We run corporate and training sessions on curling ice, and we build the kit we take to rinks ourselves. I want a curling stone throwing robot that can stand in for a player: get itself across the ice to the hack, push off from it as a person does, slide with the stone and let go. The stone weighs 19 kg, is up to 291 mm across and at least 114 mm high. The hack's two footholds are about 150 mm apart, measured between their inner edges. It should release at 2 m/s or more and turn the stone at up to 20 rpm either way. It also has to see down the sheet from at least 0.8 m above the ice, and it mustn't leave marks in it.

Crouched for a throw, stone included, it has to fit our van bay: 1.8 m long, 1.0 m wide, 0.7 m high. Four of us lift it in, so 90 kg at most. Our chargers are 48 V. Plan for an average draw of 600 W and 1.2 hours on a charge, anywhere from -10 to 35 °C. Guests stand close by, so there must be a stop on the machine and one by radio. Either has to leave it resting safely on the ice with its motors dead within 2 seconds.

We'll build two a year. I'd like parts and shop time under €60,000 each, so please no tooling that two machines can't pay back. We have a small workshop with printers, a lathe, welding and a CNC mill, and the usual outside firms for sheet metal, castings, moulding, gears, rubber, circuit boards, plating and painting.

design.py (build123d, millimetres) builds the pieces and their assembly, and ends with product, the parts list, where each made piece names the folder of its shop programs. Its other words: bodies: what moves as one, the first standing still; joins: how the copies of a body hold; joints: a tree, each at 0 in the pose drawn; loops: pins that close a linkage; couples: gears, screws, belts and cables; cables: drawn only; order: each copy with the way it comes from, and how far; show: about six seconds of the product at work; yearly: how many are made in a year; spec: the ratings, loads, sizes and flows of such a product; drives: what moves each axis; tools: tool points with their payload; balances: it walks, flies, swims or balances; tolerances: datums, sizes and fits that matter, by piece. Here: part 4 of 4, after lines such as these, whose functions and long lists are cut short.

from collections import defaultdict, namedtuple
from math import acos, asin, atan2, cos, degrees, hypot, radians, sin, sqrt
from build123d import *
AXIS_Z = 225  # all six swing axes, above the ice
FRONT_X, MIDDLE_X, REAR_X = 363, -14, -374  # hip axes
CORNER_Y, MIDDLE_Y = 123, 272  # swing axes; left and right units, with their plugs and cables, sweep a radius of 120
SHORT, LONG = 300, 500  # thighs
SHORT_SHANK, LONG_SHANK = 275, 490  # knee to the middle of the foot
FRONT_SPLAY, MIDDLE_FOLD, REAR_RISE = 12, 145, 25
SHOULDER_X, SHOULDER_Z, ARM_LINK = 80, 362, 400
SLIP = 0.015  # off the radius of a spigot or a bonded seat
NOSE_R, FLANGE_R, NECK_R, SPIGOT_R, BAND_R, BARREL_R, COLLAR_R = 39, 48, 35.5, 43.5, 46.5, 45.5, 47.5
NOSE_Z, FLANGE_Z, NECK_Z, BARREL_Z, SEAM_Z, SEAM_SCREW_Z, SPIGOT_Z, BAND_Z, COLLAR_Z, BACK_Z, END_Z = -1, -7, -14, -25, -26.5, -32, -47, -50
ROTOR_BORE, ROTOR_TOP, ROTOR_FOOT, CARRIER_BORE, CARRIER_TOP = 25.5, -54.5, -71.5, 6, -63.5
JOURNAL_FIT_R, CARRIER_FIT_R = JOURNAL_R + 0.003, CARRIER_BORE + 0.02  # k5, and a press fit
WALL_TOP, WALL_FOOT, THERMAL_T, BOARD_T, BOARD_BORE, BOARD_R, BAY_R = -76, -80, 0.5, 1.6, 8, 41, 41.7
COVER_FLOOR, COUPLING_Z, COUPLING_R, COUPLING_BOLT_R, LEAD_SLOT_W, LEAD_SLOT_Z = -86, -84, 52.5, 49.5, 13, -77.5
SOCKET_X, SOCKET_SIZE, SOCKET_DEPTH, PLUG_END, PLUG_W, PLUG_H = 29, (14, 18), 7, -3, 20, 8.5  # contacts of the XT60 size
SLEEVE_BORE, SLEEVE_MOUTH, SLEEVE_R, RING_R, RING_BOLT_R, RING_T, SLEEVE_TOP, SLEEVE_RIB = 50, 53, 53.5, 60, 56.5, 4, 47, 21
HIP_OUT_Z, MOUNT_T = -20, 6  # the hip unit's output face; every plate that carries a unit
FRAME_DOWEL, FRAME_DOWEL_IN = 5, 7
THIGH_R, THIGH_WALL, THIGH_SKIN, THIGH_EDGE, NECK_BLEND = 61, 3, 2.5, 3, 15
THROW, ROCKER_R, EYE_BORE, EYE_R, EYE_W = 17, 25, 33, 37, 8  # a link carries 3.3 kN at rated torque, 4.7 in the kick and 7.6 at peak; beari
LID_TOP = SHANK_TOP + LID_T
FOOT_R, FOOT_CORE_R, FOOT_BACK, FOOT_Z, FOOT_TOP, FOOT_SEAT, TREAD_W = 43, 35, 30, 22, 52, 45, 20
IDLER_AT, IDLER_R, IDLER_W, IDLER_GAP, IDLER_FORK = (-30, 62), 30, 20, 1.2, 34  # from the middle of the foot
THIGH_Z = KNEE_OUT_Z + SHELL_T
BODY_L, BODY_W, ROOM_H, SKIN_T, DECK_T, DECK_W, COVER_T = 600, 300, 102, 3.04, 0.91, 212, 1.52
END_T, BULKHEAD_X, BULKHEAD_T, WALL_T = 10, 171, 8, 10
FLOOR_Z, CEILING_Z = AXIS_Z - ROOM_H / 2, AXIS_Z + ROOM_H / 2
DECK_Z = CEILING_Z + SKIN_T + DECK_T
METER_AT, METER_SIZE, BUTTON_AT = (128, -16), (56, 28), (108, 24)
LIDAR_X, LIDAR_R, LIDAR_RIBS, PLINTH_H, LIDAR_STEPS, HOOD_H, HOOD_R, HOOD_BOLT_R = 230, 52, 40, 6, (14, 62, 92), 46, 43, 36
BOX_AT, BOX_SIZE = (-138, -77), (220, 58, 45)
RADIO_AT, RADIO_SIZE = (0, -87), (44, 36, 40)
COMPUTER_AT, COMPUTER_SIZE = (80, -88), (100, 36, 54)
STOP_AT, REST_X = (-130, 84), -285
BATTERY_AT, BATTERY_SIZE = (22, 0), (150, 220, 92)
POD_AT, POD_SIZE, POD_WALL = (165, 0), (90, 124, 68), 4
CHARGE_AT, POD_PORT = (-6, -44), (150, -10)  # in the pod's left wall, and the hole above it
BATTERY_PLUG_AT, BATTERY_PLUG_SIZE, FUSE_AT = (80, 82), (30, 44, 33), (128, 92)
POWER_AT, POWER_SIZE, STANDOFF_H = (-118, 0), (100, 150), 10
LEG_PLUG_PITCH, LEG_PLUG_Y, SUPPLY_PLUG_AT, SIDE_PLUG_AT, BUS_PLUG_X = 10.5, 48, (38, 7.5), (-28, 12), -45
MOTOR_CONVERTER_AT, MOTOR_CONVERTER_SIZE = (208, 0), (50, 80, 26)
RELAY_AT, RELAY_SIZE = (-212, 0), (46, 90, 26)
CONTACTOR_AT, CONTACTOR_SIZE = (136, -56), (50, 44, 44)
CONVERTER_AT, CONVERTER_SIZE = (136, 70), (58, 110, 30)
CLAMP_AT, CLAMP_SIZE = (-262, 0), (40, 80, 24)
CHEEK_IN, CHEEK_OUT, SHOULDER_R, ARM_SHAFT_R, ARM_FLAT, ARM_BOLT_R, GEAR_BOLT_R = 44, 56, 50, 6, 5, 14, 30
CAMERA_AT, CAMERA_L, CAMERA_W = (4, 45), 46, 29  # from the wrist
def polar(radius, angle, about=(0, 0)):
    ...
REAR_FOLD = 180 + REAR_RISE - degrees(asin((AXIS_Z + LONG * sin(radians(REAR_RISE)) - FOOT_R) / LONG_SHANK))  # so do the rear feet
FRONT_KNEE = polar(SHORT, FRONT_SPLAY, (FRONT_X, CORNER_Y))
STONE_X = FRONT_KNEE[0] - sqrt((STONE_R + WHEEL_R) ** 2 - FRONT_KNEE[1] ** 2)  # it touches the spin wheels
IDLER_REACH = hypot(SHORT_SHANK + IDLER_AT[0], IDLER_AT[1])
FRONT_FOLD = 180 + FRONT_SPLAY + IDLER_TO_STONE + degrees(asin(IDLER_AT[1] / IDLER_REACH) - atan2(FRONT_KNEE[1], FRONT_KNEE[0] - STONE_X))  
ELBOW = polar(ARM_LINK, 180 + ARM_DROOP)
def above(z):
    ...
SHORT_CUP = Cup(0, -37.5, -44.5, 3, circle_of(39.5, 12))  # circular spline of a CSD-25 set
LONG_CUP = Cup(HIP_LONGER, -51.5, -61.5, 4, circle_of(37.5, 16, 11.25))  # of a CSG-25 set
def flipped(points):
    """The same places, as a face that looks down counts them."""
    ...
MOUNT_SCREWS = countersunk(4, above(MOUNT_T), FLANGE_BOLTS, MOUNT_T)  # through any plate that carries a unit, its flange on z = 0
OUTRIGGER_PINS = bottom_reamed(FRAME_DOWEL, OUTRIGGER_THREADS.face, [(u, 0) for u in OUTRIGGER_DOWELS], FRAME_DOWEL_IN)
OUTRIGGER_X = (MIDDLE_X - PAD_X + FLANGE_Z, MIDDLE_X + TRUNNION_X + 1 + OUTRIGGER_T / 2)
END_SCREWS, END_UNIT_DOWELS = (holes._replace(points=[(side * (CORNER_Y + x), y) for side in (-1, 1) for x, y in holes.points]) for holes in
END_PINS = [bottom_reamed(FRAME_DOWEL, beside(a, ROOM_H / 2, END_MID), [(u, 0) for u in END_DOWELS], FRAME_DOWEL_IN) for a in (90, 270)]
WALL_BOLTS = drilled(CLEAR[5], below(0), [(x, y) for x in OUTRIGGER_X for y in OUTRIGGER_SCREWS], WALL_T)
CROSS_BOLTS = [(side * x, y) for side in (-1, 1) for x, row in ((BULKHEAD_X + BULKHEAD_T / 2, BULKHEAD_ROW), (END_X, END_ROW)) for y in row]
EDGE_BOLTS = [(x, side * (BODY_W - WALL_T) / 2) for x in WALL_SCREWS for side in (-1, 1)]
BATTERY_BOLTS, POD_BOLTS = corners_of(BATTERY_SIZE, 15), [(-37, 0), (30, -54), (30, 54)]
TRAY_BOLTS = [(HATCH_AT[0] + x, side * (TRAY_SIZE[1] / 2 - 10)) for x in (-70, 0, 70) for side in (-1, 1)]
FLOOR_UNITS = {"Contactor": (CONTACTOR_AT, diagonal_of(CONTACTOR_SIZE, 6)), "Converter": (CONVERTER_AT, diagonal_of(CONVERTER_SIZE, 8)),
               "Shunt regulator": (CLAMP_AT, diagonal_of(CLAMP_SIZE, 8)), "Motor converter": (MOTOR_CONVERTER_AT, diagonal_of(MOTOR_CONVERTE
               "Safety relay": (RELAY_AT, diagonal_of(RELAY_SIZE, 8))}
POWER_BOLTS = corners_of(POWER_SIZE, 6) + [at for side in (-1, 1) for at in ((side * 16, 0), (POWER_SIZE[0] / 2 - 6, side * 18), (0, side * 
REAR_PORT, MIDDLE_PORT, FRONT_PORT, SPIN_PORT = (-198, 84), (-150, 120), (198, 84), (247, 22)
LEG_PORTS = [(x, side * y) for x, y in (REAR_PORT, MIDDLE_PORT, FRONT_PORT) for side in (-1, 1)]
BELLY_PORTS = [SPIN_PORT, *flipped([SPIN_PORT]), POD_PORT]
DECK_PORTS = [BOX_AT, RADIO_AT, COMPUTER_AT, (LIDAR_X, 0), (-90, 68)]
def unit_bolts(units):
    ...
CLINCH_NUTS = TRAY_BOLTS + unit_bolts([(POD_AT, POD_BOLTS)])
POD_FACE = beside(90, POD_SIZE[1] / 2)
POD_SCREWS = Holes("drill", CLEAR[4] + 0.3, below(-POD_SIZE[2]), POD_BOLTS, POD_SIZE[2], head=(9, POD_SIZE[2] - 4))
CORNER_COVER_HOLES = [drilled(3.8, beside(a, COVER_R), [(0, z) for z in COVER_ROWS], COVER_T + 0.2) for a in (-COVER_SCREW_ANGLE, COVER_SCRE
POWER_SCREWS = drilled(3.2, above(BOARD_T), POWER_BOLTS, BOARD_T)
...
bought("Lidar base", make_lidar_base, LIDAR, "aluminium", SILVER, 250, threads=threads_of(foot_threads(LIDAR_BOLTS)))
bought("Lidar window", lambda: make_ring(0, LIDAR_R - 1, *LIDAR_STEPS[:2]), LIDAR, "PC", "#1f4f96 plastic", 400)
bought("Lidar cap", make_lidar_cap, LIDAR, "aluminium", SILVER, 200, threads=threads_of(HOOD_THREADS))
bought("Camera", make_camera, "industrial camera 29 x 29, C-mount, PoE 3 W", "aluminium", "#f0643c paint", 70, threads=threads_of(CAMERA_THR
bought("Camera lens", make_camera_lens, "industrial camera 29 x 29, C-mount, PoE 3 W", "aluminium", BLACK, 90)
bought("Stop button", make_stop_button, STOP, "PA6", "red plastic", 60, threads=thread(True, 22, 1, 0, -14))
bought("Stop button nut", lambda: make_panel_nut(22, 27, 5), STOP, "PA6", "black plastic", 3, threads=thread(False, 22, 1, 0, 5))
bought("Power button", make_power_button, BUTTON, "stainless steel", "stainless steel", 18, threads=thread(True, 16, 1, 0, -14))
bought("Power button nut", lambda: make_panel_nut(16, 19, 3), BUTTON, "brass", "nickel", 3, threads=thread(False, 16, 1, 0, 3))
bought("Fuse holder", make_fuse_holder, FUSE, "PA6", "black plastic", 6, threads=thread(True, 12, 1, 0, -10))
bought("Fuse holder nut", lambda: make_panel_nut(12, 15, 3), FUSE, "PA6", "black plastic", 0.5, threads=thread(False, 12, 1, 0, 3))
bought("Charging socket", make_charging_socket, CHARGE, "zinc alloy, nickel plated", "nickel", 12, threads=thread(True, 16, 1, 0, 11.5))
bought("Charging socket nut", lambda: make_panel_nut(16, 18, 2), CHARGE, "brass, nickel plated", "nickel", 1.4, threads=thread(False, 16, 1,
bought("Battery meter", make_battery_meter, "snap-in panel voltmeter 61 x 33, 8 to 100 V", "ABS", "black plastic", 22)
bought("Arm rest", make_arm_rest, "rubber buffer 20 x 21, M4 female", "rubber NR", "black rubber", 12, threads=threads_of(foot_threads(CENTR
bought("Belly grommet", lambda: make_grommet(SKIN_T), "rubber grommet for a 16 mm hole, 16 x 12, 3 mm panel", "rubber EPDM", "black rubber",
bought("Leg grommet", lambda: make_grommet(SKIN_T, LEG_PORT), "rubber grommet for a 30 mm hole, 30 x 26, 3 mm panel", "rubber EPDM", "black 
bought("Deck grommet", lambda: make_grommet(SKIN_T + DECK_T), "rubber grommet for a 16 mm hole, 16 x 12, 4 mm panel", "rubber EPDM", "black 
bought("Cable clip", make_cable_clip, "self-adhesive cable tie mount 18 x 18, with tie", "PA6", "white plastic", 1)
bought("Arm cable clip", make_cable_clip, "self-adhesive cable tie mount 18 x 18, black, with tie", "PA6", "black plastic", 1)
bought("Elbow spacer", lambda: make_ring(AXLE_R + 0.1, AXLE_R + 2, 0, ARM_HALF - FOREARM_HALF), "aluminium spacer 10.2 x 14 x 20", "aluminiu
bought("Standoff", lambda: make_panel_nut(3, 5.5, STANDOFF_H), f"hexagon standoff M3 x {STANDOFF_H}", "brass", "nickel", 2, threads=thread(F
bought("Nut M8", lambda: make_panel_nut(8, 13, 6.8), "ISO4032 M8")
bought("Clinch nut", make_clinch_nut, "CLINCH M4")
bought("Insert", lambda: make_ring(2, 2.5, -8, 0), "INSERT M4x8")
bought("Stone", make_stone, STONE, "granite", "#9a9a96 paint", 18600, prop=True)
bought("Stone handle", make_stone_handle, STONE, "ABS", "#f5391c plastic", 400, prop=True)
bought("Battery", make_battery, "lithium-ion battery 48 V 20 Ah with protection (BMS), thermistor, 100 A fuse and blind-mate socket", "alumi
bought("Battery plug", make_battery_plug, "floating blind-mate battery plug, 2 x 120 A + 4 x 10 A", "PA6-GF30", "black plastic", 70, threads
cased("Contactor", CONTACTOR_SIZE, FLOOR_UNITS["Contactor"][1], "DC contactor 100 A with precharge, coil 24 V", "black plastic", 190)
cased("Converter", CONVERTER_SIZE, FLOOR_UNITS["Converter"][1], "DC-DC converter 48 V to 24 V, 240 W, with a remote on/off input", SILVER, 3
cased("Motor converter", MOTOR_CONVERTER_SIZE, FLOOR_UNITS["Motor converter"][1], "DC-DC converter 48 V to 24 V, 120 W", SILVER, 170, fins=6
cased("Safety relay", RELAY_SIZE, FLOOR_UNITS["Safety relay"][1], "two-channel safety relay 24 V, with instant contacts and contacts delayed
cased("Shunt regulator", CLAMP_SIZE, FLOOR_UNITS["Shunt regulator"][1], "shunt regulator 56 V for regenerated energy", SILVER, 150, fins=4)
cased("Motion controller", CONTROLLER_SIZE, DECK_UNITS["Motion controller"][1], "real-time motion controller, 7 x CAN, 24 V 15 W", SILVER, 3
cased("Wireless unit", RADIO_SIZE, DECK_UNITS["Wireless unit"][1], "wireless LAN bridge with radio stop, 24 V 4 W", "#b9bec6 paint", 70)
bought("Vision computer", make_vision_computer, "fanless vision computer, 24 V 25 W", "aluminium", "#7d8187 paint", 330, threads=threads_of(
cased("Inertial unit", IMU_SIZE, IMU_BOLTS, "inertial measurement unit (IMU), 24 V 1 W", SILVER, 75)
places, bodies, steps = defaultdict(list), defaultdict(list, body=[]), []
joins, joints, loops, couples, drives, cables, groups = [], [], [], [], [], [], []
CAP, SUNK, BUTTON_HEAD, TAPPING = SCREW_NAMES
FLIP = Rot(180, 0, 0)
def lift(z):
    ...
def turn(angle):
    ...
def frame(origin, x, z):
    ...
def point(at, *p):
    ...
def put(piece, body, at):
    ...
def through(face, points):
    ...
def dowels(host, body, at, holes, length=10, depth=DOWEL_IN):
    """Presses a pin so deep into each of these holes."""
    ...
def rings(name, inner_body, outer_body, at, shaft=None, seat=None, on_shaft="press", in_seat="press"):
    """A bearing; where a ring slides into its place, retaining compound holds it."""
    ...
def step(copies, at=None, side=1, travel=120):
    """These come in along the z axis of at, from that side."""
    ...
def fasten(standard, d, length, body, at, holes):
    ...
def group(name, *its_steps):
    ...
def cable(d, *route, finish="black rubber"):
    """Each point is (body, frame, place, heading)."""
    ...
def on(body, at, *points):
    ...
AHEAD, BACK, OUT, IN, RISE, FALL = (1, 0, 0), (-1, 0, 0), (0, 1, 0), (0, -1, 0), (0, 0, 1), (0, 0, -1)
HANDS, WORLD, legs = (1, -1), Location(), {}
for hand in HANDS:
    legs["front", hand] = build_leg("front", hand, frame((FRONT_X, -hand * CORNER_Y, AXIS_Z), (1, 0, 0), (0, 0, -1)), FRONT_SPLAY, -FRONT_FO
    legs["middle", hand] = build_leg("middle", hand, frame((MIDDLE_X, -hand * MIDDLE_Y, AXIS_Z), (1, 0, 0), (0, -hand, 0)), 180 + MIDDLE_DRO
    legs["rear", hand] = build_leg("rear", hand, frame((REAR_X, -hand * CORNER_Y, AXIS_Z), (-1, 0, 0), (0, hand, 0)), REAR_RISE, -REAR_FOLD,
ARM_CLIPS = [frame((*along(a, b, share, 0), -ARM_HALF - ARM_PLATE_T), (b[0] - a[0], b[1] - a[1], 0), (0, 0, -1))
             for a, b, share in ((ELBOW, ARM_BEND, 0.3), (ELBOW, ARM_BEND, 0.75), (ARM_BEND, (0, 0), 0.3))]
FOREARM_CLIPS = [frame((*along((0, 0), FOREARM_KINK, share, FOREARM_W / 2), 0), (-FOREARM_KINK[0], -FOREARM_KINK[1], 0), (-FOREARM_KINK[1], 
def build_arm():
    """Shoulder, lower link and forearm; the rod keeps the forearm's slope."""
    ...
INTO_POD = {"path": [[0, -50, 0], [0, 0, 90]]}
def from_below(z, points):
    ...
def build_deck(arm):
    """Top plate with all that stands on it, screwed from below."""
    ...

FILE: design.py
def build_underside():
    """Battery tray and pod, screwed to the belly from below."""
    belly = lift(FLOOR_Z - SKIN_T)
    pod_at = belly * Pos(*POD_AT)
    charge_at = pod_at * POD_FACE.location * Pos(*CHARGE_AT)
    tray = group("battery tray", step(put("Battery tray", "body", belly * lift(-SKIN_T))), step(put("Battery", "body", belly * Pos(*BATTERY_AT)), WORLD),
                 fasten(BUTTON_HEAD, 4, 10, "body", belly * Pos(*BATTERY_AT), from_below(-SKIN_T, BATTERY_BOLTS)))
    pod = group("belly pod", step(put("Belly pod", "body", pod_at)),
                step(put("Charging socket", "body", charge_at * lift(-POD_WALL))) | INTO_POD, step(put("Charging socket nut", "body", charge_at), charge_at))
    return [step(tray, FLIP), fasten(BUTTON_HEAD, 4, 10, "body", belly, from_below(-SKIN_T, TRAY_BOLTS)), step(pod, FLIP), fasten(BUTTON_HEAD, 4, 10, "body", pod_at, POD_SCREWS)]


def build_body():
    """The frame grows from the belly plate; legs, power parts and deck follow."""
    steps.append(step(put("Belly plate", "body", lift(FLOOR_Z - SKIN_T))))
    steps.append(step([put(piece, "body", Pos(*at, FLOOR_Z - SKIN_T)) for piece, ports in (("Belly grommet", BELLY_PORTS), ("Leg grommet", LEG_PORTS)) for at in ports], WORLD))
    nuts = [put("Clinch nut", "body", Pos(*at, FLOOR_Z)) for at in CLINCH_NUTS]
    joins.extend([nut, "Belly plate-1", "press"] for nut in nuts)
    steps.append(step(nuts, WORLD))
    inside, walls = BODY_W / 2 - WALL_T, {}
    for hand in HANDS:
        walls[hand] = frame((0, -hand * inside, AXIS_Z), (1, 0, 0), (0, -hand, 0))
        steps.append(step(put(f"{'Right' if hand > 0 else 'Left'} wall", "body", walls[hand]), WORLD))
    meter, button_at = put("Battery meter", "body", walls[1] * Pos(*METER_AT, WALL_T)), walls[1] * Pos(*BUTTON_AT, WALL_T)
    joins.append([meter, "Right wall-1", "snap"])
    steps.extend([step(meter, walls[1]), step(put("Power button", "body", button_at), walls[1]), step(put("Power button nut", "body", button_at * lift(-2.5) * FLIP), walls[1], -1)])
    for kind, end in (("front", 1), ("rear", -1)):
        at = frame((end * (BODY_L / 2 - MOUNT_T), 0, AXIS_Z), (0, 1, 0), (end, 0, 0))
        end_plate = put("End plate", "body", at)
        plate = group(f"{kind} end", step(end_plate), *[dowels(end_plate, "body", at, holes, depth=FRAME_DOWEL_IN) for holes in END_PINS],
                      *[step(legs[kind, hand].swing.group, at, -1) for hand in HANDS], fasten(SUNK, 4, 12, "body", at, END_SCREWS))
        steps.extend([step(put("Bulkhead", "body", frame((end * BULKHEAD_X, 0, AXIS_Z), (0, 1, 0), (end, 0, 0))), WORLD), step(plate, WORLD)])
    steps.append(fasten(BUTTON_HEAD, 4, 12, "body", WORLD, from_below(FLOOR_Z - SKIN_T, CROSS_BOLTS + EDGE_BOLTS)))
    for hand in HANDS:
        leg = legs["middle", hand]
        behind, ahead = (frame((x, -hand * MIDDLE_Y, AXIS_Z), (0, -hand, 0), (1, 0, 0)) for x in OUTRIGGER_X)
        carrier, outrigger = put("Drive outrigger", "body", behind), put("Bearing outrigger", "body", ahead)
        trunnion = rings("Trunnion bearing", leg.hip.body, "body", ahead * lift(-MOUNT_T), leg.early[0]["put"][0], outrigger)
        support = group(f"{leg.hip.body} support", step(outrigger), dowels(outrigger, "body", ahead, OUTRIGGER_PINS, 16, FRAME_DOWEL_IN), step(trunnion, ahead, -1))
        hip = group(leg.hip.body, step(carrier), dowels(carrier, "body", behind, OUTRIGGER_PINS, 16, FRAME_DOWEL_IN), step(leg.swing.group, behind, -1),
                    fasten(SUNK, 4, 12, "body", behind, MOUNT_SCREWS), *leg.early, step(support, ahead))
        steps.extend([step(hip, walls[hand]), fasten(CAP, 5, 20, "body", walls[hand], WALL_BOLTS)])
    board_at = Pos(*POWER_AT, FLOOR_Z)
    steps.extend([step([put(name, "body", Pos(*at, FLOOR_Z)) for name, (at, _) in FLOOR_UNITS.items()], WORLD),
                  fasten(BUTTON_HEAD, 4, 12, "body", WORLD, from_below(FLOOR_Z - SKIN_T, unit_bolts(FLOOR_UNITS.values()))),
                  step([put("Standoff", "body", board_at * Pos(*p)) for p in POWER_BOLTS], WORLD), fasten(BUTTON_HEAD, 3, 8, "body", board_at, from_below(-SKIN_T, POWER_BOLTS)),
                  step(put("Power board", "body", board_at * lift(STANDOFF_H)), WORLD), fasten(BUTTON_HEAD, 3, 6, "body", board_at * lift(STANDOFF_H), POWER_SCREWS)])
    steps.extend([step(build_deck(ARM), WORLD), fasten(BUTTON_HEAD, 4, 12, "body", WORLD, through(above(DECK_Z), CROSS_BOLTS)),
                  fasten(BUTTON_HEAD, 4, 12, "body", WORLD, through(above(CEILING_Z + SKIN_T), EDGE_BOLTS))])
    steps.extend(build_underside())
    for end in (1, -1):
        for hand in HANDS:
            at = frame((end * BULKHEAD_X, -hand * CORNER_Y, AXIS_Z), (0, -hand, 0), (end, 0, 0))
            steps.extend([step(put("Corner cover", "body", at), at * Rot(0, 90, 0), travel=45), *[fasten(BUTTON_HEAD, 3, 6, "body", at, holes) for holes in CORNER_COVER_HOLES]])
    for (kind, hand), leg in legs.items():
        steps.extend(leg.late if kind == "middle" else leg.early + leg.late)
    steps.append(step([put(piece, "stone", Pos(STONE_X, 0) * turn(-55)) for piece in ("Stone", "Stone handle")], FLIP, travel=200))
    joints.append({"name": "stone", "type": "slide", "on": "body", "moves": "stone", "at": [STONE_X, 0, 0], "axis": [1, 0, 0], "range": [0, 500], "loose": True, "after": RELEASE})  # it lies free on the ice and spins too


def both(**values):
    """The same move on the left and the right."""
    return {name.replace("_", f" {side} "): value for name, value in values.items() for side in ("right", "left")}


RELEASE = both(front_hip=4, front_knee=-1)
ARM, ARM_AT, FOREARM_AT = build_arm()
build_body()

# ================================================================ Cables
# Supply rails
#   48 V drives: battery (BMS, 100 A fuse) > battery plug > contactor > power board > a 30 A fuse, plug and cable for each unit; 12 A mean, and 80 A in the kick,
#                20 A to each rear hip and knee. A driver draws 30 A at most. The shunt regulator, wired to the power board, takes what braking gives back.
#   24 V motors: power board, 5 A fuse > motor converter, 5 A > arm motor and spin motors. It lies behind the contactor.
#   24 V logic:  battery plug > 5 A fuse beside it > converter, 10 A > safety relay, motion controller, vision computer, wireless unit, lidar and inertial unit; 3 A.
#                The power button works the converter's on/off input, and the meter reads the converter's input. With the tray out, every lead is dead.
#   Charging:    socket in the pod > battery plug > the BMS's own charge input, 5 A, whose pins are dead without a charger.
#   12 V, 3.3 V: made on each driver board, for its gates, its encoder and its torque amplifier.
# Leg motor (18):     its unit's driver board, by three phase leads: 12 A rated and 27 A peak, at a rear hip 18 A and 42 A. A thermistor in the winding and one at the bridge limit it.
# Encoder (18):       one ring on the rotor and one on the output > reader > eight-core lead, with the thermistor's pair > driver board; so each joint knows its angle when the power comes on.
# Torque sensor (18): strain gauges > amplifier board > four-core lead through the lead tube > driver board.
# Spin and arm motors have their own drivers and encoders, on the seventh CAN bus. No joint has a brake: without power, each leg motor's driver board shorts its windings, and the arm's worm locks itself.
# That bus runs with the motor converter's cable and is spliced on to the three motor cables. The power board terminates all seven buses.
# Stop button and radio stop: the safety relay tells the motion controller at once, which kneels the robot on its sliders or, in a slide, brakes it with the middle feet; it opens the contactor 1.5 s later
#                     (stop category 1). That cuts all 21 drives and leaves the logic on.
# A unit's cable carries 48 V (2 x 2.5 mm2) and its leg's CAN bus, which the power board passes to the motion controller. It is threaded in from outside, board plugs first.
# Camera, lidar and inertial unit go to the vision computer, and both computers to the wireless unit.
# But for the three heavy battery leads and those inside a unit, each cable holds its return too.
LEG_CABLE, FLAT_CABLE, THIN_CABLE, WIRE = 7, 3, 4, 3
EXIT_Z = END_Z - PLUG_H / 2
POWER_Z, LOFT_Z, TERMINAL_H, BOARD_PLUG_H = FLOOR_Z + STANDOFF_H + BOARD_T, CEILING_Z - 7, 10.5, 16


def on_side(hand, body, *points):
    """Points whose y counts outward on that side."""
    return [(body, WORLD, (p[0], -hand * p[1], p[2]), (v[0], -hand * v[1], v[2])) for p, v in points]


def in_body(d, *points, **more):
    cable(d, *on("body", WORLD, *points), **more)


def from_plug(unit, reach=0):
    """Out of the plug, and straight on to so far beyond the middle of the end cover."""
    return on(unit.body, unit.at, *[((x, 0, EXIT_Z), BACK) for x in [PLUG_END] + [-reach] * bool(reach)])


def from_sleeve(unit):
    """A knee unit's flat lead: potted in its slot, tied along the barrel and out at the sleeve's mouth."""
    gap, low = (BAND_R + SLEEVE_BORE) / 2, COUPLING_Z - 0.2
    return on(unit.body, unit.at, ((SOCKET_X + 2, 0, low), AHEAD), ((gap - 9.5, 0, low), AHEAD), ((gap, 0, low + 9.5), RISE), ((gap, 0, BARREL_Z), RISE), ((gap + 10, 0, BARREL_Z + 10), AHEAD), ((66, 0, BARREL_Z + 10), AHEAD))


def round_spin_motor(leg, hand):
    """Three quarters of a turn under the wheel, which unwind as the knee opens."""
    wound = [((*polar(45, hand * a), LID_TOP + 5), (*polar(1, hand * (a - 90)), 0)) for a in (200, 135, 70)]
    return on(leg.knee.body.replace("thigh", "shank"), leg.shank, *wound, ((43, 15 * hand, LID_TOP + 5), (0.2, -hand, 0)), ((28, -3 * hand, LID_TOP + 6), BACK))


def through_clips(body, at, clips):
    return [(body, at * clip, (0, 0, CLIP_H), AHEAD) for clip in clips]


def board_plug(x, y, height=BOARD_PLUG_H):
    return (POWER_AT[0] + x, POWER_AT[1] + y, POWER_Z + height)


def to_board(number):
    """Down into one of a side's nine sockets, counted from the back."""
    return (board_plug((number - 5) * LEG_PLUG_PITCH, LEG_PLUG_Y), FALL)


def up_port(port, x=0, y=0):
    return ((port[0] + x, port[1] + y, FLOOR_Z), RISE)


def along_battery(z, end):
    return [((x, 116, z), BACK) for x in (120, end)]


for hand in HANDS:
    front, middle, rear = (legs[kind, hand] for kind in ("front", "middle", "rear"))
    cable(LEG_CABLE, *from_plug(front.swing), *on_side(hand, "body", ((184, 104, 242), BACK), *along_battery(240, -52), ((-76, 88, 234), (0, -1, -0.3)), to_board(9)))
    cable(LEG_CABLE, *from_plug(front.hip, 44), *on_side(hand, front.hip.body, ((430, 118, 316), (0, -0.4, -1)), ((400, 62, 282), (-1, -0.6, -0.3)), ((345, 50, 222), (-0.3, 0, -1)), ((318, 54, 176), (-1, 0.1, -0.8))),
          *on_side(hand, "body", ((235, 106, 124), (-1, -0.7, -0.2)), up_port(FRONT_PORT, 0, 5), ((168, 104, 222), (-1, 0.4, 0.3)), *along_battery(230, -60), ((-86, 86, 228), IN), to_board(8)))
    cable(FLAT_CABLE, *from_sleeve(front.knee), *on_side(hand, front.hip.body, ((400, 36, 186), BACK), ((330, 40, 168), (-1, 0, -0.6))),
          *on_side(hand, "body", ((245, 70, 138), (-1, 0.3, 0)), up_port(FRONT_PORT, 0, -5), ((168, 96, 212), (-1, 0.5, 0.3)), *along_battery(221, -66), ((-97, 82, 221), IN), to_board(7)))
    cable(THIN_CABLE, *on_side(hand, "body", ((MOTOR_CONVERTER_AT[0] + 7, SPIN_PORT[1], FLOOR_Z + MOTOR_CONVERTER_SIZE[2]), RISE), ((231, SPIN_PORT[1], 216), AHEAD), ((*SPIN_PORT, 200), FALL),
                               ((*SPIN_PORT, FLOOR_Z - 1), FALL), ((268, 24, 68), AHEAD), ((288, 52, 116), (0, 1, 0.6))),  # this loop straightens as the hip turns
          *on(front.hip.body, front.bracket, *[((*polar(THIGH_R + 14, hand * a), THIGH_Z - 14), (*polar(1, hand * (a - 90)), 0)) for a in (180, 120)]),
          *on(front.knee.body, front.thigh, ((40, 62 * hand, -14), (1, -0.6 * hand, 0)), *[((x, hand * CLIP_Y, -14), AHEAD) for x in CLIP_X], ((SHORT - 25, 69 * hand, 24), (0.6, 0.1 * hand, 1)), ((SHORT + 12, 62 * hand, LID_TOP + 5), (1, -0.6 * hand, 0))),
          *round_spin_motor(front, hand))
    cable(LEG_CABLE, *from_plug(middle.swing, 50), *on_side(hand, "body", ((-160, 152, 140), IN), up_port(MIDDLE_PORT, -6, -2), ((-142, 82, 228), (0.4, -1, 0)), to_board(4)))
    cable(LEG_CABLE, *from_plug(middle.hip, 46), *on_side(hand, middle.hip.body, ((-28, 176, 156), (-0.6, 0.8, 0))),
          *on_side(hand, "body", ((-105, 180, 132), (-1, -0.4, -0.2)), up_port(MIDDLE_PORT, 2, 4), ((-130, 84, 228), (0.4, -1, 0)), to_board(5)))
    cable(FLAT_CABLE, *from_sleeve(middle.knee), *on_side(hand, middle.hip.body, ((-70, 280, 86), (0.3, -1, -0.4))),  # this loop pays out as the thigh flips forward
          *on_side(hand, "body", ((-100, 170, 84), (-1, -1, 0)), up_port(MIDDLE_PORT, 6, -5), ((-120, 82, 222), (0.5, -1, 0)), to_board(6)))
    cable(LEG_CABLE, *from_plug(rear.swing, 14), *on_side(hand, "body", ((-180, 86, 252), (1, -0.8, 0)), to_board(3)))
    cable(LEG_CABLE, *from_plug(rear.hip, 52), *on_side(hand, rear.hip.body, ((-298, 224, 150), (1, -1, -0.4))),
          *on_side(hand, "body", ((-232, 125, 122), (1, -1, 0)), up_port(REAR_PORT, 2, 5), ((-172, 70, 230), (1, -0.8, 0)), to_board(2)))
    cable(LEG_CABLE, *from_plug(rear.knee, 44), *on_side(hand, rear.hip.body, ((-308, 31, 225), OUT), ((-308, 53, 203), FALL), ((-310, 58, 174), (0, 0.3, -1))),
          *on_side(hand, "body", ((-254, 74, 112), (1, -0.2, 0)), up_port(REAR_PORT, -3, -4), ((-180, 63, 224), (1, -0.8, 0)), to_board(1)))

battery_back = BATTERY_AT[0] - BATTERY_SIZE[0] / 2
contactor_top, converter_top, relay_top = (FLOOR_Z + size[2] for size in (CONTACTOR_SIZE, CONVERTER_SIZE, RELAY_SIZE))


def from_converter(y):
    return ((CONVERTER_AT[0] + 3.6, y, converter_top), RISE)


def from_battery(y, z, end=1):
    """Out of the front or the back of the battery plug."""
    return ((BATTERY_PLUG_AT[0] + end * BATTERY_PLUG_SIZE[0] / 2, BATTERY_PLUG_AT[1] + y, z), (end, 0, 0))


def to_relay(y):
    return ((RELAY_AT[0], y, relay_top), FALL)


terminal_x, terminal_y = SUPPLY_PLUG_AT
in_body(6, from_battery(-14, 252), ((122, 40, 252), IN), ((124, -22, 246), IN), ((124, -50, contactor_top), FALL), finish="red plastic")
in_body(6, ((148, -50, contactor_top), RISE), ((100, -48, LOFT_Z), BACK), ((battery_back, -14, LOFT_Z), BACK), (board_plug(terminal_x, -terminal_y, TERMINAL_H), FALL), finish="red plastic")
in_body(6, from_battery(-14, LOFT_Z, -1), ((battery_back, 14, LOFT_Z), BACK), (board_plug(terminal_x, terminal_y, TERMINAL_H), FALL))
in_body(THIN_CABLE, (board_plug(*SIDE_PLUG_AT), RISE), ((-175, 16, 226), BACK), ((-235, 16, 226), BACK), ((CLAMP_AT[0], 16, FLOOR_Z + CLAMP_SIZE[2]), FALL))
in_body(THIN_CABLE, (board_plug(*flipped([SIDE_PLUG_AT])[0]), RISE), ((-90, 0, LOFT_Z - 1), AHEAD), ((100, 0, LOFT_Z), AHEAD), ((175, 4, 240), (1, 0, -0.4)),
        ((*MOTOR_CONVERTER_AT, FLOOR_Z + MOTOR_CONVERTER_SIZE[2]), FALL))
in_body(THIN_CABLE, (board_plug(BUS_PLUG_X, 0, 8), RISE), ((*BOX_AT, CEILING_Z - 8), RISE), ((*BOX_AT, DECK_Z), RISE))
in_body(WIRE, from_battery(-4, 248), ((146, 30, 240), (0.2, -1, -0.3)), ((*POD_PORT, FLOOR_Z + 3), FALL), ((*POD_PORT, FLOOR_Z - 6), FALL),
        ((POD_AT[0] - CHARGE_AT[0], POD_SIZE[1] / 2 - POD_WALL - 7.5, FLOOR_Z - SKIN_T + CHARGE_AT[1]), OUT))
in_body(WIRE, from_battery(FUSE_AT[1] - BATTERY_PLUG_AT[1], 260), ((FUSE_AT[0] - 5, FUSE_AT[1], 260), AHEAD), finish="red plastic")
in_body(WIRE, from_converter(96), ((*FUSE_AT, DECK_Z - 26), RISE), finish="red plastic")
in_body(WIRE, ((BUTTON_AT[0] + 4, 26 - BODY_W / 2, AXIS_Z + BUTTON_AT[1]), OUT), ((160, -60, 258), OUT), from_converter(22)[:1] + (FALL,))
in_body(WIRE, from_converter(82), ((164, -10, 246), IN), ((160, -88, 228), (-0.5, -1, -0.5)), ((METER_AT[0], 16 - BODY_W / 2, AXIS_Z + METER_AT[1]), IN))
in_body(WIRE, from_converter(34), ((125, -20, 262), IN), ((96, -76, LOFT_Z - 1), (-1, -1, 0)), ((COMPUTER_AT[0] + 3, COMPUTER_AT[1] + 3, DECK_Z), RISE))
in_body(WIRE, from_converter(46), ((95, 44, LOFT_Z), BACK), ((-60, 36, LOFT_Z), (-1, -0.4, 0)), ((-126, -52, 258), (-0.4, -1, 0)), ((BOX_AT[0] + 4, BOX_AT[1] + 3, DECK_Z), RISE))
in_body(WIRE, ((RADIO_AT[0] + 3, RADIO_AT[1] - 4, DECK_Z), FALL), ((17, -93, LOFT_Z - 1), AHEAD), ((64, -95, LOFT_Z - 1), AHEAD), ((COMPUTER_AT[0] - 1, COMPUTER_AT[1] - 4, DECK_Z), RISE))
in_body(WIRE, ((RADIO_AT[0] - 2, RADIO_AT[1] - 3, DECK_Z), FALL), ((-16, -89, LOFT_Z - 1), BACK), ((-112, -82, LOFT_Z - 4), BACK), ((BOX_AT[0] + 4, BOX_AT[1] - 3, DECK_Z), RISE))
in_body(WIRE, ((LIDAR_X, 0, DECK_Z + PLINTH_H), FALL), ((LIDAR_X, 0, CEILING_Z), FALL), ((175, -14, 252), BACK), ((100, -90, LOFT_Z - 1), BACK), ((COMPUTER_AT[0] + 3, COMPUTER_AT[1] - 3, DECK_Z), RISE))
# the stop chain: supply, button, radio, contactor and motion controller, each to the safety relay
in_body(WIRE, from_converter(58), ((95, 51, LOFT_Z), BACK), ((-60, 44, LOFT_Z), BACK), ((-175, 8, 240), BACK), to_relay(8))
in_body(WIRE, ((STOP_AT[0], STOP_AT[1] - 11, 250), IN), ((-175, 20, 246), BACK), to_relay(28))
in_body(WIRE, ((RADIO_AT[0] - 3, RADIO_AT[1] + 2, DECK_Z), FALL), ((-12, -75, LOFT_Z - 1), (-1, 1, 0)), ((-60, -36, LOFT_Z), BACK), ((-175, -8, 240), BACK), to_relay(-12))
in_body(WIRE, ((136, -40, contactor_top), RISE), ((100, -30, LOFT_Z), BACK), ((-60, -28, LOFT_Z), BACK), ((-175, 0, 240), BACK), to_relay(-2))
in_body(WIRE, ((BOX_AT[0] - 4, BOX_AT[1] + 3, DECK_Z), FALL), ((-150, -45, 250), (-0.3, 1, 0)), ((-175, -18, 246), BACK), to_relay(-28))
port_x, port_y = DECK_PORTS[-1]
in_body(THIN_CABLE, ((MOTOR_CONVERTER_AT[0] - 7, 14, FLOOR_Z + MOTOR_CONVERTER_SIZE[2]), RISE), ((175, 14, 240), (-1, 0, 0.5)), ((100, 18, LOFT_Z), BACK), ((-52, port_y + 2.5, LOFT_Z - 1), BACK),
        ((port_x + 16, port_y + 2.5, 258), BACK), ((port_x, port_y + 2.5, CEILING_Z), RISE), ((SHOULDER_X + ARM_MOTOR_END, CHEEK_OUT + GEAR_W / 2, SHOULDER_Z - ARM_MOTOR_DROP), AHEAD))
imu_z = DECK_Z + PLINTH_H + LIDAR_STEPS[2] + 20
in_body(THIN_CABLE, ((LIDAR_X - 6, -IMU_SIZE[1] / 2, imu_z), IN), ((LIDAR_X - 8, -LIDAR_R - 5, imu_z - 30), FALL), ((LIDAR_X - 10, -LIDAR_R - 6, DECK_Z + 34), FALL),
        ((185, -80, DECK_Z + 5), BACK), ((COMPUTER_AT[0] + COMPUTER_SIZE[0] / 2, COMPUTER_AT[1], DECK_Z + 16), BACK))
cable(THIN_CABLE, ("forearm", FOREARM_AT * LEVEL_WRIST, (CAMERA_AT[0] - CAMERA_L / 2, CAMERA_AT[1], 0), BACK),
      *on("forearm", FOREARM_AT, ((340, 66, 0), BACK)), *through_clips("forearm", FOREARM_AT, FOREARM_CLIPS), *on("forearm", FOREARM_AT, ((85, 50, -12), (-1, 0, -0.5))),
      *on("arm", ARM_AT, ((ELBOW[0] + 20, ELBOW[1] + 36, -46), IN)), *through_clips("arm", ARM_AT, ARM_CLIPS),
      *on("body", ARM_AT, ((-62, -20, -47), IN), ((-98, -70, -50), BACK), ((-150, -25, -58), BACK)),  # this loop straightens as the arm rises
      *on("body", WORLD, ((port_x, port_y - 2.5, DECK_Z + 8), FALL), ((port_x, port_y - 2.5, CEILING_Z - 2), FALL), ((port_x + 8, 45, 256), (0.3, -1, 0)), ((battery_back, -45, LOFT_Z), (1, -1, 0)),
          ((62, -84, LOFT_Z - 1), AHEAD), ((COMPUTER_AT[0] - 3, COMPUTER_AT[1], DECK_Z), RISE)))


# ================================================================ The throw
def pushed(splay):
    """The front hips open by so much; the knees keep the idlers on their track, and the stone runs ahead of them."""
    def idler_angle(hip):
        return 180 + FRONT_SPLAY + hip - FRONT_FOLD + degrees(asin(IDLER_AT[1] / IDLER_REACH))

    start, knee = polar(-IDLER_REACH, idler_angle(0), FRONT_KNEE), polar(SHORT, FRONT_SPLAY + splay, (FRONT_X, CORNER_Y))
    angle = degrees(asin((knee[1] - start[1]) / IDLER_REACH))
    return {**both(front_hip=splay, front_knee=round(angle - idler_angle(splay), 1)), "stone": round(polar(-IDLER_REACH, angle, knee)[0] - start[0] + 1)}


def kicked(rise, clear):
    """The rear thighs at this rise, the feet behind the knees and so far above the ice."""
    slope = degrees(asin((AXIS_Z + LONG * sin(radians(rise)) - FOOT_R - clear) / LONG_SHANK))
    return both(rear_hip=rise - REAR_RISE, rear_knee=round(REAR_FOLD - rise - slope, 1))

if __name__ == "__main__":
    def copies(piece):
        shape = shapes[piece]()
        return [place * shape for place in places[piece]]

    assembly = Compound(children=[
        *copies("Drive housing"),  # Drive housing
        *copies("Rear hip housing"),  # Rear hip housing
        *copies("Motor housing"),  # Motor housing
        *copies("Knee drive housing"),  # Knee drive housing
        *copies("Output hub"),  # Output hub
        *copies("Hub nut"),  # Hub nut
        *copies("Bearing nut"),  # Bearing nut
        *copies("Torque sensor"),  # Torque sensor
        *copies("Bearing plate"),  # Bearing plate
        *copies("Rear hip bearing plate"),  # Rear hip bearing plate
        *copies("Main shaft"),  # Main shaft
        *copies("Rotor carrier"),  # Rotor carrier
        *copies("End cover"),  # End cover
        *copies("Coupling cover"),  # Coupling cover
        *copies("Thermal pad"),  # Thermal pad
        *copies("Driver board"),  # Driver board
        *copies("Amplifier board"),  # Amplifier board
        *copies("Power board"),  # Power board
        *copies("Hip sleeve"),  # Hip sleeve
        *copies("Sleeve ring"),  # Sleeve ring
        *copies("Fork back"),  # Fork back
        *copies("Fork cheek"),  # Fork cheek
        *copies("Drive outrigger"),  # Drive outrigger
        *copies("Bearing outrigger"),  # Bearing outrigger
        *copies("Short thigh base"),  # Short thigh base
        *copies("Long thigh base"),  # Long thigh base
        *copies("Front thigh shell"),  # Front thigh shell
        *copies("Middle thigh shell"),  # Middle thigh shell
        *copies("Long thigh shell"),  # Long thigh shell
        *copies("Short link"),  # Short link
        *copies("Long link"),  # Long link
        *copies("Main rocker"),  # Main rocker
        *copies("Top rocker"),  # Top rocker
        *copies("Short shank"),  # Short shank
        *copies("Long shank"),  # Long shank
        *copies("Short shank lid"),  # Short shank lid
        *copies("Long shank lid"),  # Long shank lid
        *copies("Foot"),  # Foot
        *copies("Foot tread"),  # Foot tread
        *copies("Right knee disc"),  # Right knee disc
        *copies("Left knee disc"),  # Left knee disc
        *copies("Slider pad"),  # Slider pad
        *copies("Right slider post"),  # Right slider post
        *copies("Left slider post"),  # Left slider post
        *copies("Right idler fork"),  # Right idler fork
        *copies("Left idler fork"),  # Left idler fork
        *copies("Spin wheel"),  # Spin wheel
        *copies("Wheel tread"),  # Wheel tread
        *copies("End plate"),  # End plate
        *copies("Bulkhead"),  # Bulkhead
        *copies("Left wall"),  # Left wall
        *copies("Right wall"),  # Right wall
        *copies("Belly plate"),  # Belly plate
        *copies("Battery tray"),  # Battery tray
        *copies("Belly pod"),  # Belly pod
        *copies("Top plate"),  # Top plate
        *copies("Deck"),  # Deck
        *copies("Corner cover"),  # Corner cover
        *copies("Controller cover"),  # Controller cover
        *copies("Lidar plinth"),  # Lidar plinth
        *copies("Sensor hood"),  # Sensor hood
        *copies("Arm base"),  # Arm base
        *copies("Shoulder cap"),  # Shoulder cap
        *copies("Shoulder hub"),  # Shoulder hub
        *copies("Shoulder shaft"),  # Shoulder shaft
        *copies("Arm plate"),  # Arm plate
        *copies("Arm front shell"),  # Arm front shell
        *copies("Arm rear shell"),  # Arm rear shell
        *copies("Arm rod"),  # Arm rod
        *copies("Elbow axle"),  # Elbow axle
        *copies("Forearm plate"),  # Forearm plate
        *copies("Forearm heel"),  # Forearm heel
        *copies("Forearm shell"),  # Forearm shell
        *copies("Wrist cap"),  # Wrist cap
        *copies("Circular spline"),  # Circular spline
        *copies("Flexspline"),  # Flexspline
        *copies("Wave generator"),  # Wave generator
        *copies("Rear hip circular spline"),  # Rear hip circular spline
        *copies("Rear hip flexspline"),  # Rear hip flexspline
        *copies("Rear hip wave generator"),  # Rear hip wave generator
        *copies("Motor stator"),  # Motor stator
        *copies("Motor rotor"),  # Motor rotor
        *copies("Encoder ring"),  # Encoder ring
        *copies("Output encoder ring"),  # Output encoder ring
        *copies("Encoder reader"),  # Encoder reader
        *copies("Lead tube"),  # Lead tube
        *copies("Rear hip lead tube"),  # Rear hip lead tube
        *copies("Core plug"),  # Core plug
        *copies("Output seal"),  # Output seal
        *copies("Circlip"),  # Circlip
        *copies("Drive socket"),  # Drive socket
        *copies("Drive plug"),  # Drive plug
        *copies("Output bearing inner ring"),  # Output bearing inner ring
        *copies("Output bearing outer ring"),  # Output bearing outer ring
        *copies("Link bearing inner ring"),  # Link bearing inner ring
        *copies("Link bearing outer ring"),  # Link bearing outer ring
        *copies("Knee bearing inner ring"),  # Knee bearing inner ring
        *copies("Knee bearing outer ring"),  # Knee bearing outer ring
        *copies("Shaft bearing inner ring"),  # Shaft bearing inner ring
        *copies("Shaft bearing outer ring"),  # Shaft bearing outer ring
        *copies("Elbow bearing inner ring"),  # Elbow bearing inner ring
        *copies("Elbow bearing outer ring"),  # Elbow bearing outer ring
        *copies("Trunnion bearing inner ring"),  # Trunnion bearing inner ring
        *copies("Trunnion bearing outer ring"),  # Trunnion bearing outer ring
        *copies("Shoulder bearing inner ring"),  # Shoulder bearing inner ring
        *copies("Shoulder bearing outer ring"),  # Shoulder bearing outer ring
        *copies("Rocker bush"),  # Rocker bush
        *copies("Rocker pin"),  # Rocker pin
        *copies("Knee pin"),  # Knee pin
        *copies("Knee washer"),  # Knee washer
        *copies("Elbow washer"),  # Elbow washer
        *copies("Rocker dowel"),  # Rocker dowel
        *copies("Rod pin"),  # Rod pin
        *copies("Spin motor case"),  # Spin motor case
        *copies("Spin motor output"),  # Spin motor output
        *copies("Arm motor case"),  # Arm motor case
        *copies("Arm motor output"),  # Arm motor output
        *copies("Idler sleeve"),  # Idler sleeve
        *copies("Idler wheel"),  # Idler wheel
        *copies("Lidar base"),  # Lidar base
        *copies("Lidar window"),  # Lidar window
        *copies("Lidar cap"),  # Lidar cap
        *copies("Camera"),  # Camera
        *copies("Camera lens"),  # Camera lens
        *copies("Stop button"),  # Stop button
        *copies("Stop button nut"),  # Stop button nut
        *copies("Power button"),  # Power button
        *copies("Power button nut"),  # Power button nut
        *copies("Fuse holder"),  # Fuse holder
        *copies("Fuse holder nut"),  # Fuse holder nut
        *copies("Charging socket"),  # Charging socket
        *copies("Charging socket nut"),  # Charging socket nut
        *copies("Battery meter"),  # Battery meter
        *copies("Arm rest"),  # Arm rest
        *copies("Belly grommet"),  # Belly grommet
        *copies("Leg grommet"),  # Leg grommet
        *copies("Deck grommet"),  # Deck grommet
        *copies("Cable clip"),  # Cable clip
        *copies("Arm cable clip"),  # Arm cable clip
        *copies("Elbow spacer"),  # Elbow spacer
        *copies("Standoff"),  # Standoff
        *copies("Nut M8"),  # Nut M8
        *copies("Clinch nut"),  # Clinch nut
        *copies("Insert"),  # Insert
        *copies("Stone"),  # Stone
        *copies("Stone handle"),  # Stone handle
        *copies("Battery"),  # Battery
        *copies("Battery plug"),  # Battery plug
        *copies("Contactor"),  # Contactor
        *copies("Converter"),  # Converter
        *copies("Motor converter"),  # Motor converter
        *copies("Safety relay"),  # Safety relay
        *copies("Shunt regulator"),  # Shunt regulator
        *copies("Motion controller"),  # Motion controller
        *copies("Wireless unit"),  # Wireless unit
        *copies("Vision computer"),  # Vision computer
        *copies("Inertial unit"),  # Inertial unit
        *copies("Cap screw M5x12, thread lock"),  # Cap screw M5x12, thread lock
        *copies("Cap screw M4x12, thread lock"),  # Cap screw M4x12, thread lock
        *copies("Dowel 3x10"),  # Dowel 3x10
        *copies("Dowel 5x10"),  # Dowel 5x10
        *copies("Button screw M3x8, thread lock"),  # Button screw M3x8, thread lock
        *copies("Button screw M8x45, thread lock"),  # Button screw M8x45, thread lock
        *copies("Cap screw M5x40, thread lock"),  # Cap screw M5x40, thread lock
        *copies("Countersunk screw M4x12, thread lock"),  # Countersunk screw M4x12, thread lock
        *copies("Cap screw M3x20, thread lock"),  # Cap screw M3x20, thread lock
        *copies("Button screw M6x10, thread lock"),  # Button screw M6x10, thread lock
        *copies("Dowel 4x8"),  # Dowel 4x8
        *copies("Cap screw M5x8, thread lock"),  # Cap screw M5x8, thread lock
        *copies("Button screw M3x6, thread lock"),  # Button screw M3x6, thread lock
        *copies("Dowel 4x10"),  # Dowel 4x10
        *copies("Cap screw M3x16, thread lock"),  # Cap screw M3x16, thread lock
        *copies("Countersunk screw M5x10, thread lock"),  # Countersunk screw M5x10, thread lock
        *copies("Cap screw M3x10, thread lock"),  # Cap screw M3x10, thread lock
        *copies("Cap screw M5x20, thread lock"),  # Cap screw M5x20, thread lock
        *copies("Cap screw M4x16, thread lock"),  # Cap screw M4x16, thread lock
        *copies("Button screw M4x10, thread lock"),  # Button screw M4x10, thread lock
        *copies("Button screw M4x20, thread lock"),  # Button screw M4x20, thread lock
        *copies("Cap screw M5x16, thread lock"),  # Cap screw M5x16, thread lock
        *copies("Tapping screw 2.9x9.5"),  # Tapping screw 2.9x9.5
        *copies("Button screw M5x12, thread lock"),  # Button screw M5x12, thread lock
        *copies("Cap screw M4x40, thread lock"),  # Cap screw M4x40, thread lock
        *copies("Button screw M4x12, thread lock"),  # Button screw M4x12, thread lock
        *copies("Dowel 5x16"),  # Dowel 5x16
    ])

product = {
    "name": "Six-legged curling robot",
    "yearly": 2,
    "pieces": pieces,
    "bodies": bodies,
    "joins": joins,
    "joints": joints,
    "loops": loops,
    "couples": couples,
    "drives": drives,
    "cables": cables,
    "order": groups + steps,
    "balances": True,
    "tools": [{"on": "Camera lens-1", "at": point(FOREARM_AT * LEVEL_WRIST, CAMERA_AT[0] + CAMERA_L / 2 + 62, CAMERA_AT[1], 0), "payload_kg": 0},  # the arm carries only its camera
              *[{"on": f"Idler sleeve-{k}", "at": point(at, 0, 0, IDLER_W / 2), "payload_kg": 0} for k, at in enumerate(places["Idler sleeve"], 1)]],  # the ice carries the stone
    "tolerances": {
        **{name: {"features": [{"at": [SPIGOT_R - SLIP, 0, SPIGOT_Z + 4 - cup.longer], "size": "h7"}]} for name, cup in (("Drive housing", SHORT_CUP), ("Rear hip housing", LONG_CUP))},
        **{name: {"features": [{"at": [SPIGOT_R, 0, SPIGOT_Z + 4], "size": "H7"}]} for name in ("Motor housing", "Knee drive housing")},
        "Main shaft": {"features": [{"at": [CARRIER_FIT_R, 0, CARRIER_TOP - 4], "size": "js6"}]},
        "Rotor carrier": {"features": [{"at": [CARRIER_BORE, 0, CARRIER_TOP - 4], "size": "JS6"}]},
        **{f"{size} link": {"features": [{"at": [x, 0, EYE_W / 2], "size": "JS6", "position": 0.06} for x in (0, length)]} for size, length in (("Short", SHORT), ("Long", LONG))},
    },
    "show": [
        {"move": {"arm": 50, **both(middle_swing=-20, middle_knee=4, rear_swing=-8, rear_knee=-3)}, "seconds": 1},  # look down the sheet; the rear feet step out into the hacks
        {"move": {"arm": 0, **both(middle_swing=0, middle_knee=0, rear_knee=-0.9, front_spin=180)}, "seconds": 1},  # spin the stone
        {"move": both(rear_hip=14, rear_knee=8), "seconds": 0.4},
        {"move": kicked(39, 12), "seconds": 0.3, "steady": True},
        {"move": kicked(30, 25) | pushed(14), "seconds": 0.4, "steady": True},  # second push, by the front legs
        {"move": kicked(8, 25) | pushed(26), "seconds": 0.4, "steady": True},
        {"move": {"stone": 500}, "seconds": 0.8},
        {"move": both(front_swing=-90, front_hip=20, front_knee=35, middle_hip=-30, middle_knee=-4, rear_swing=0), "seconds": 1.2},  # legs back to walking
    ],
    "spec": {"grams": 75000, "volts": 48, "watts": 600, "run_hours": 1.2, "celsius": [-10, 35]},
}
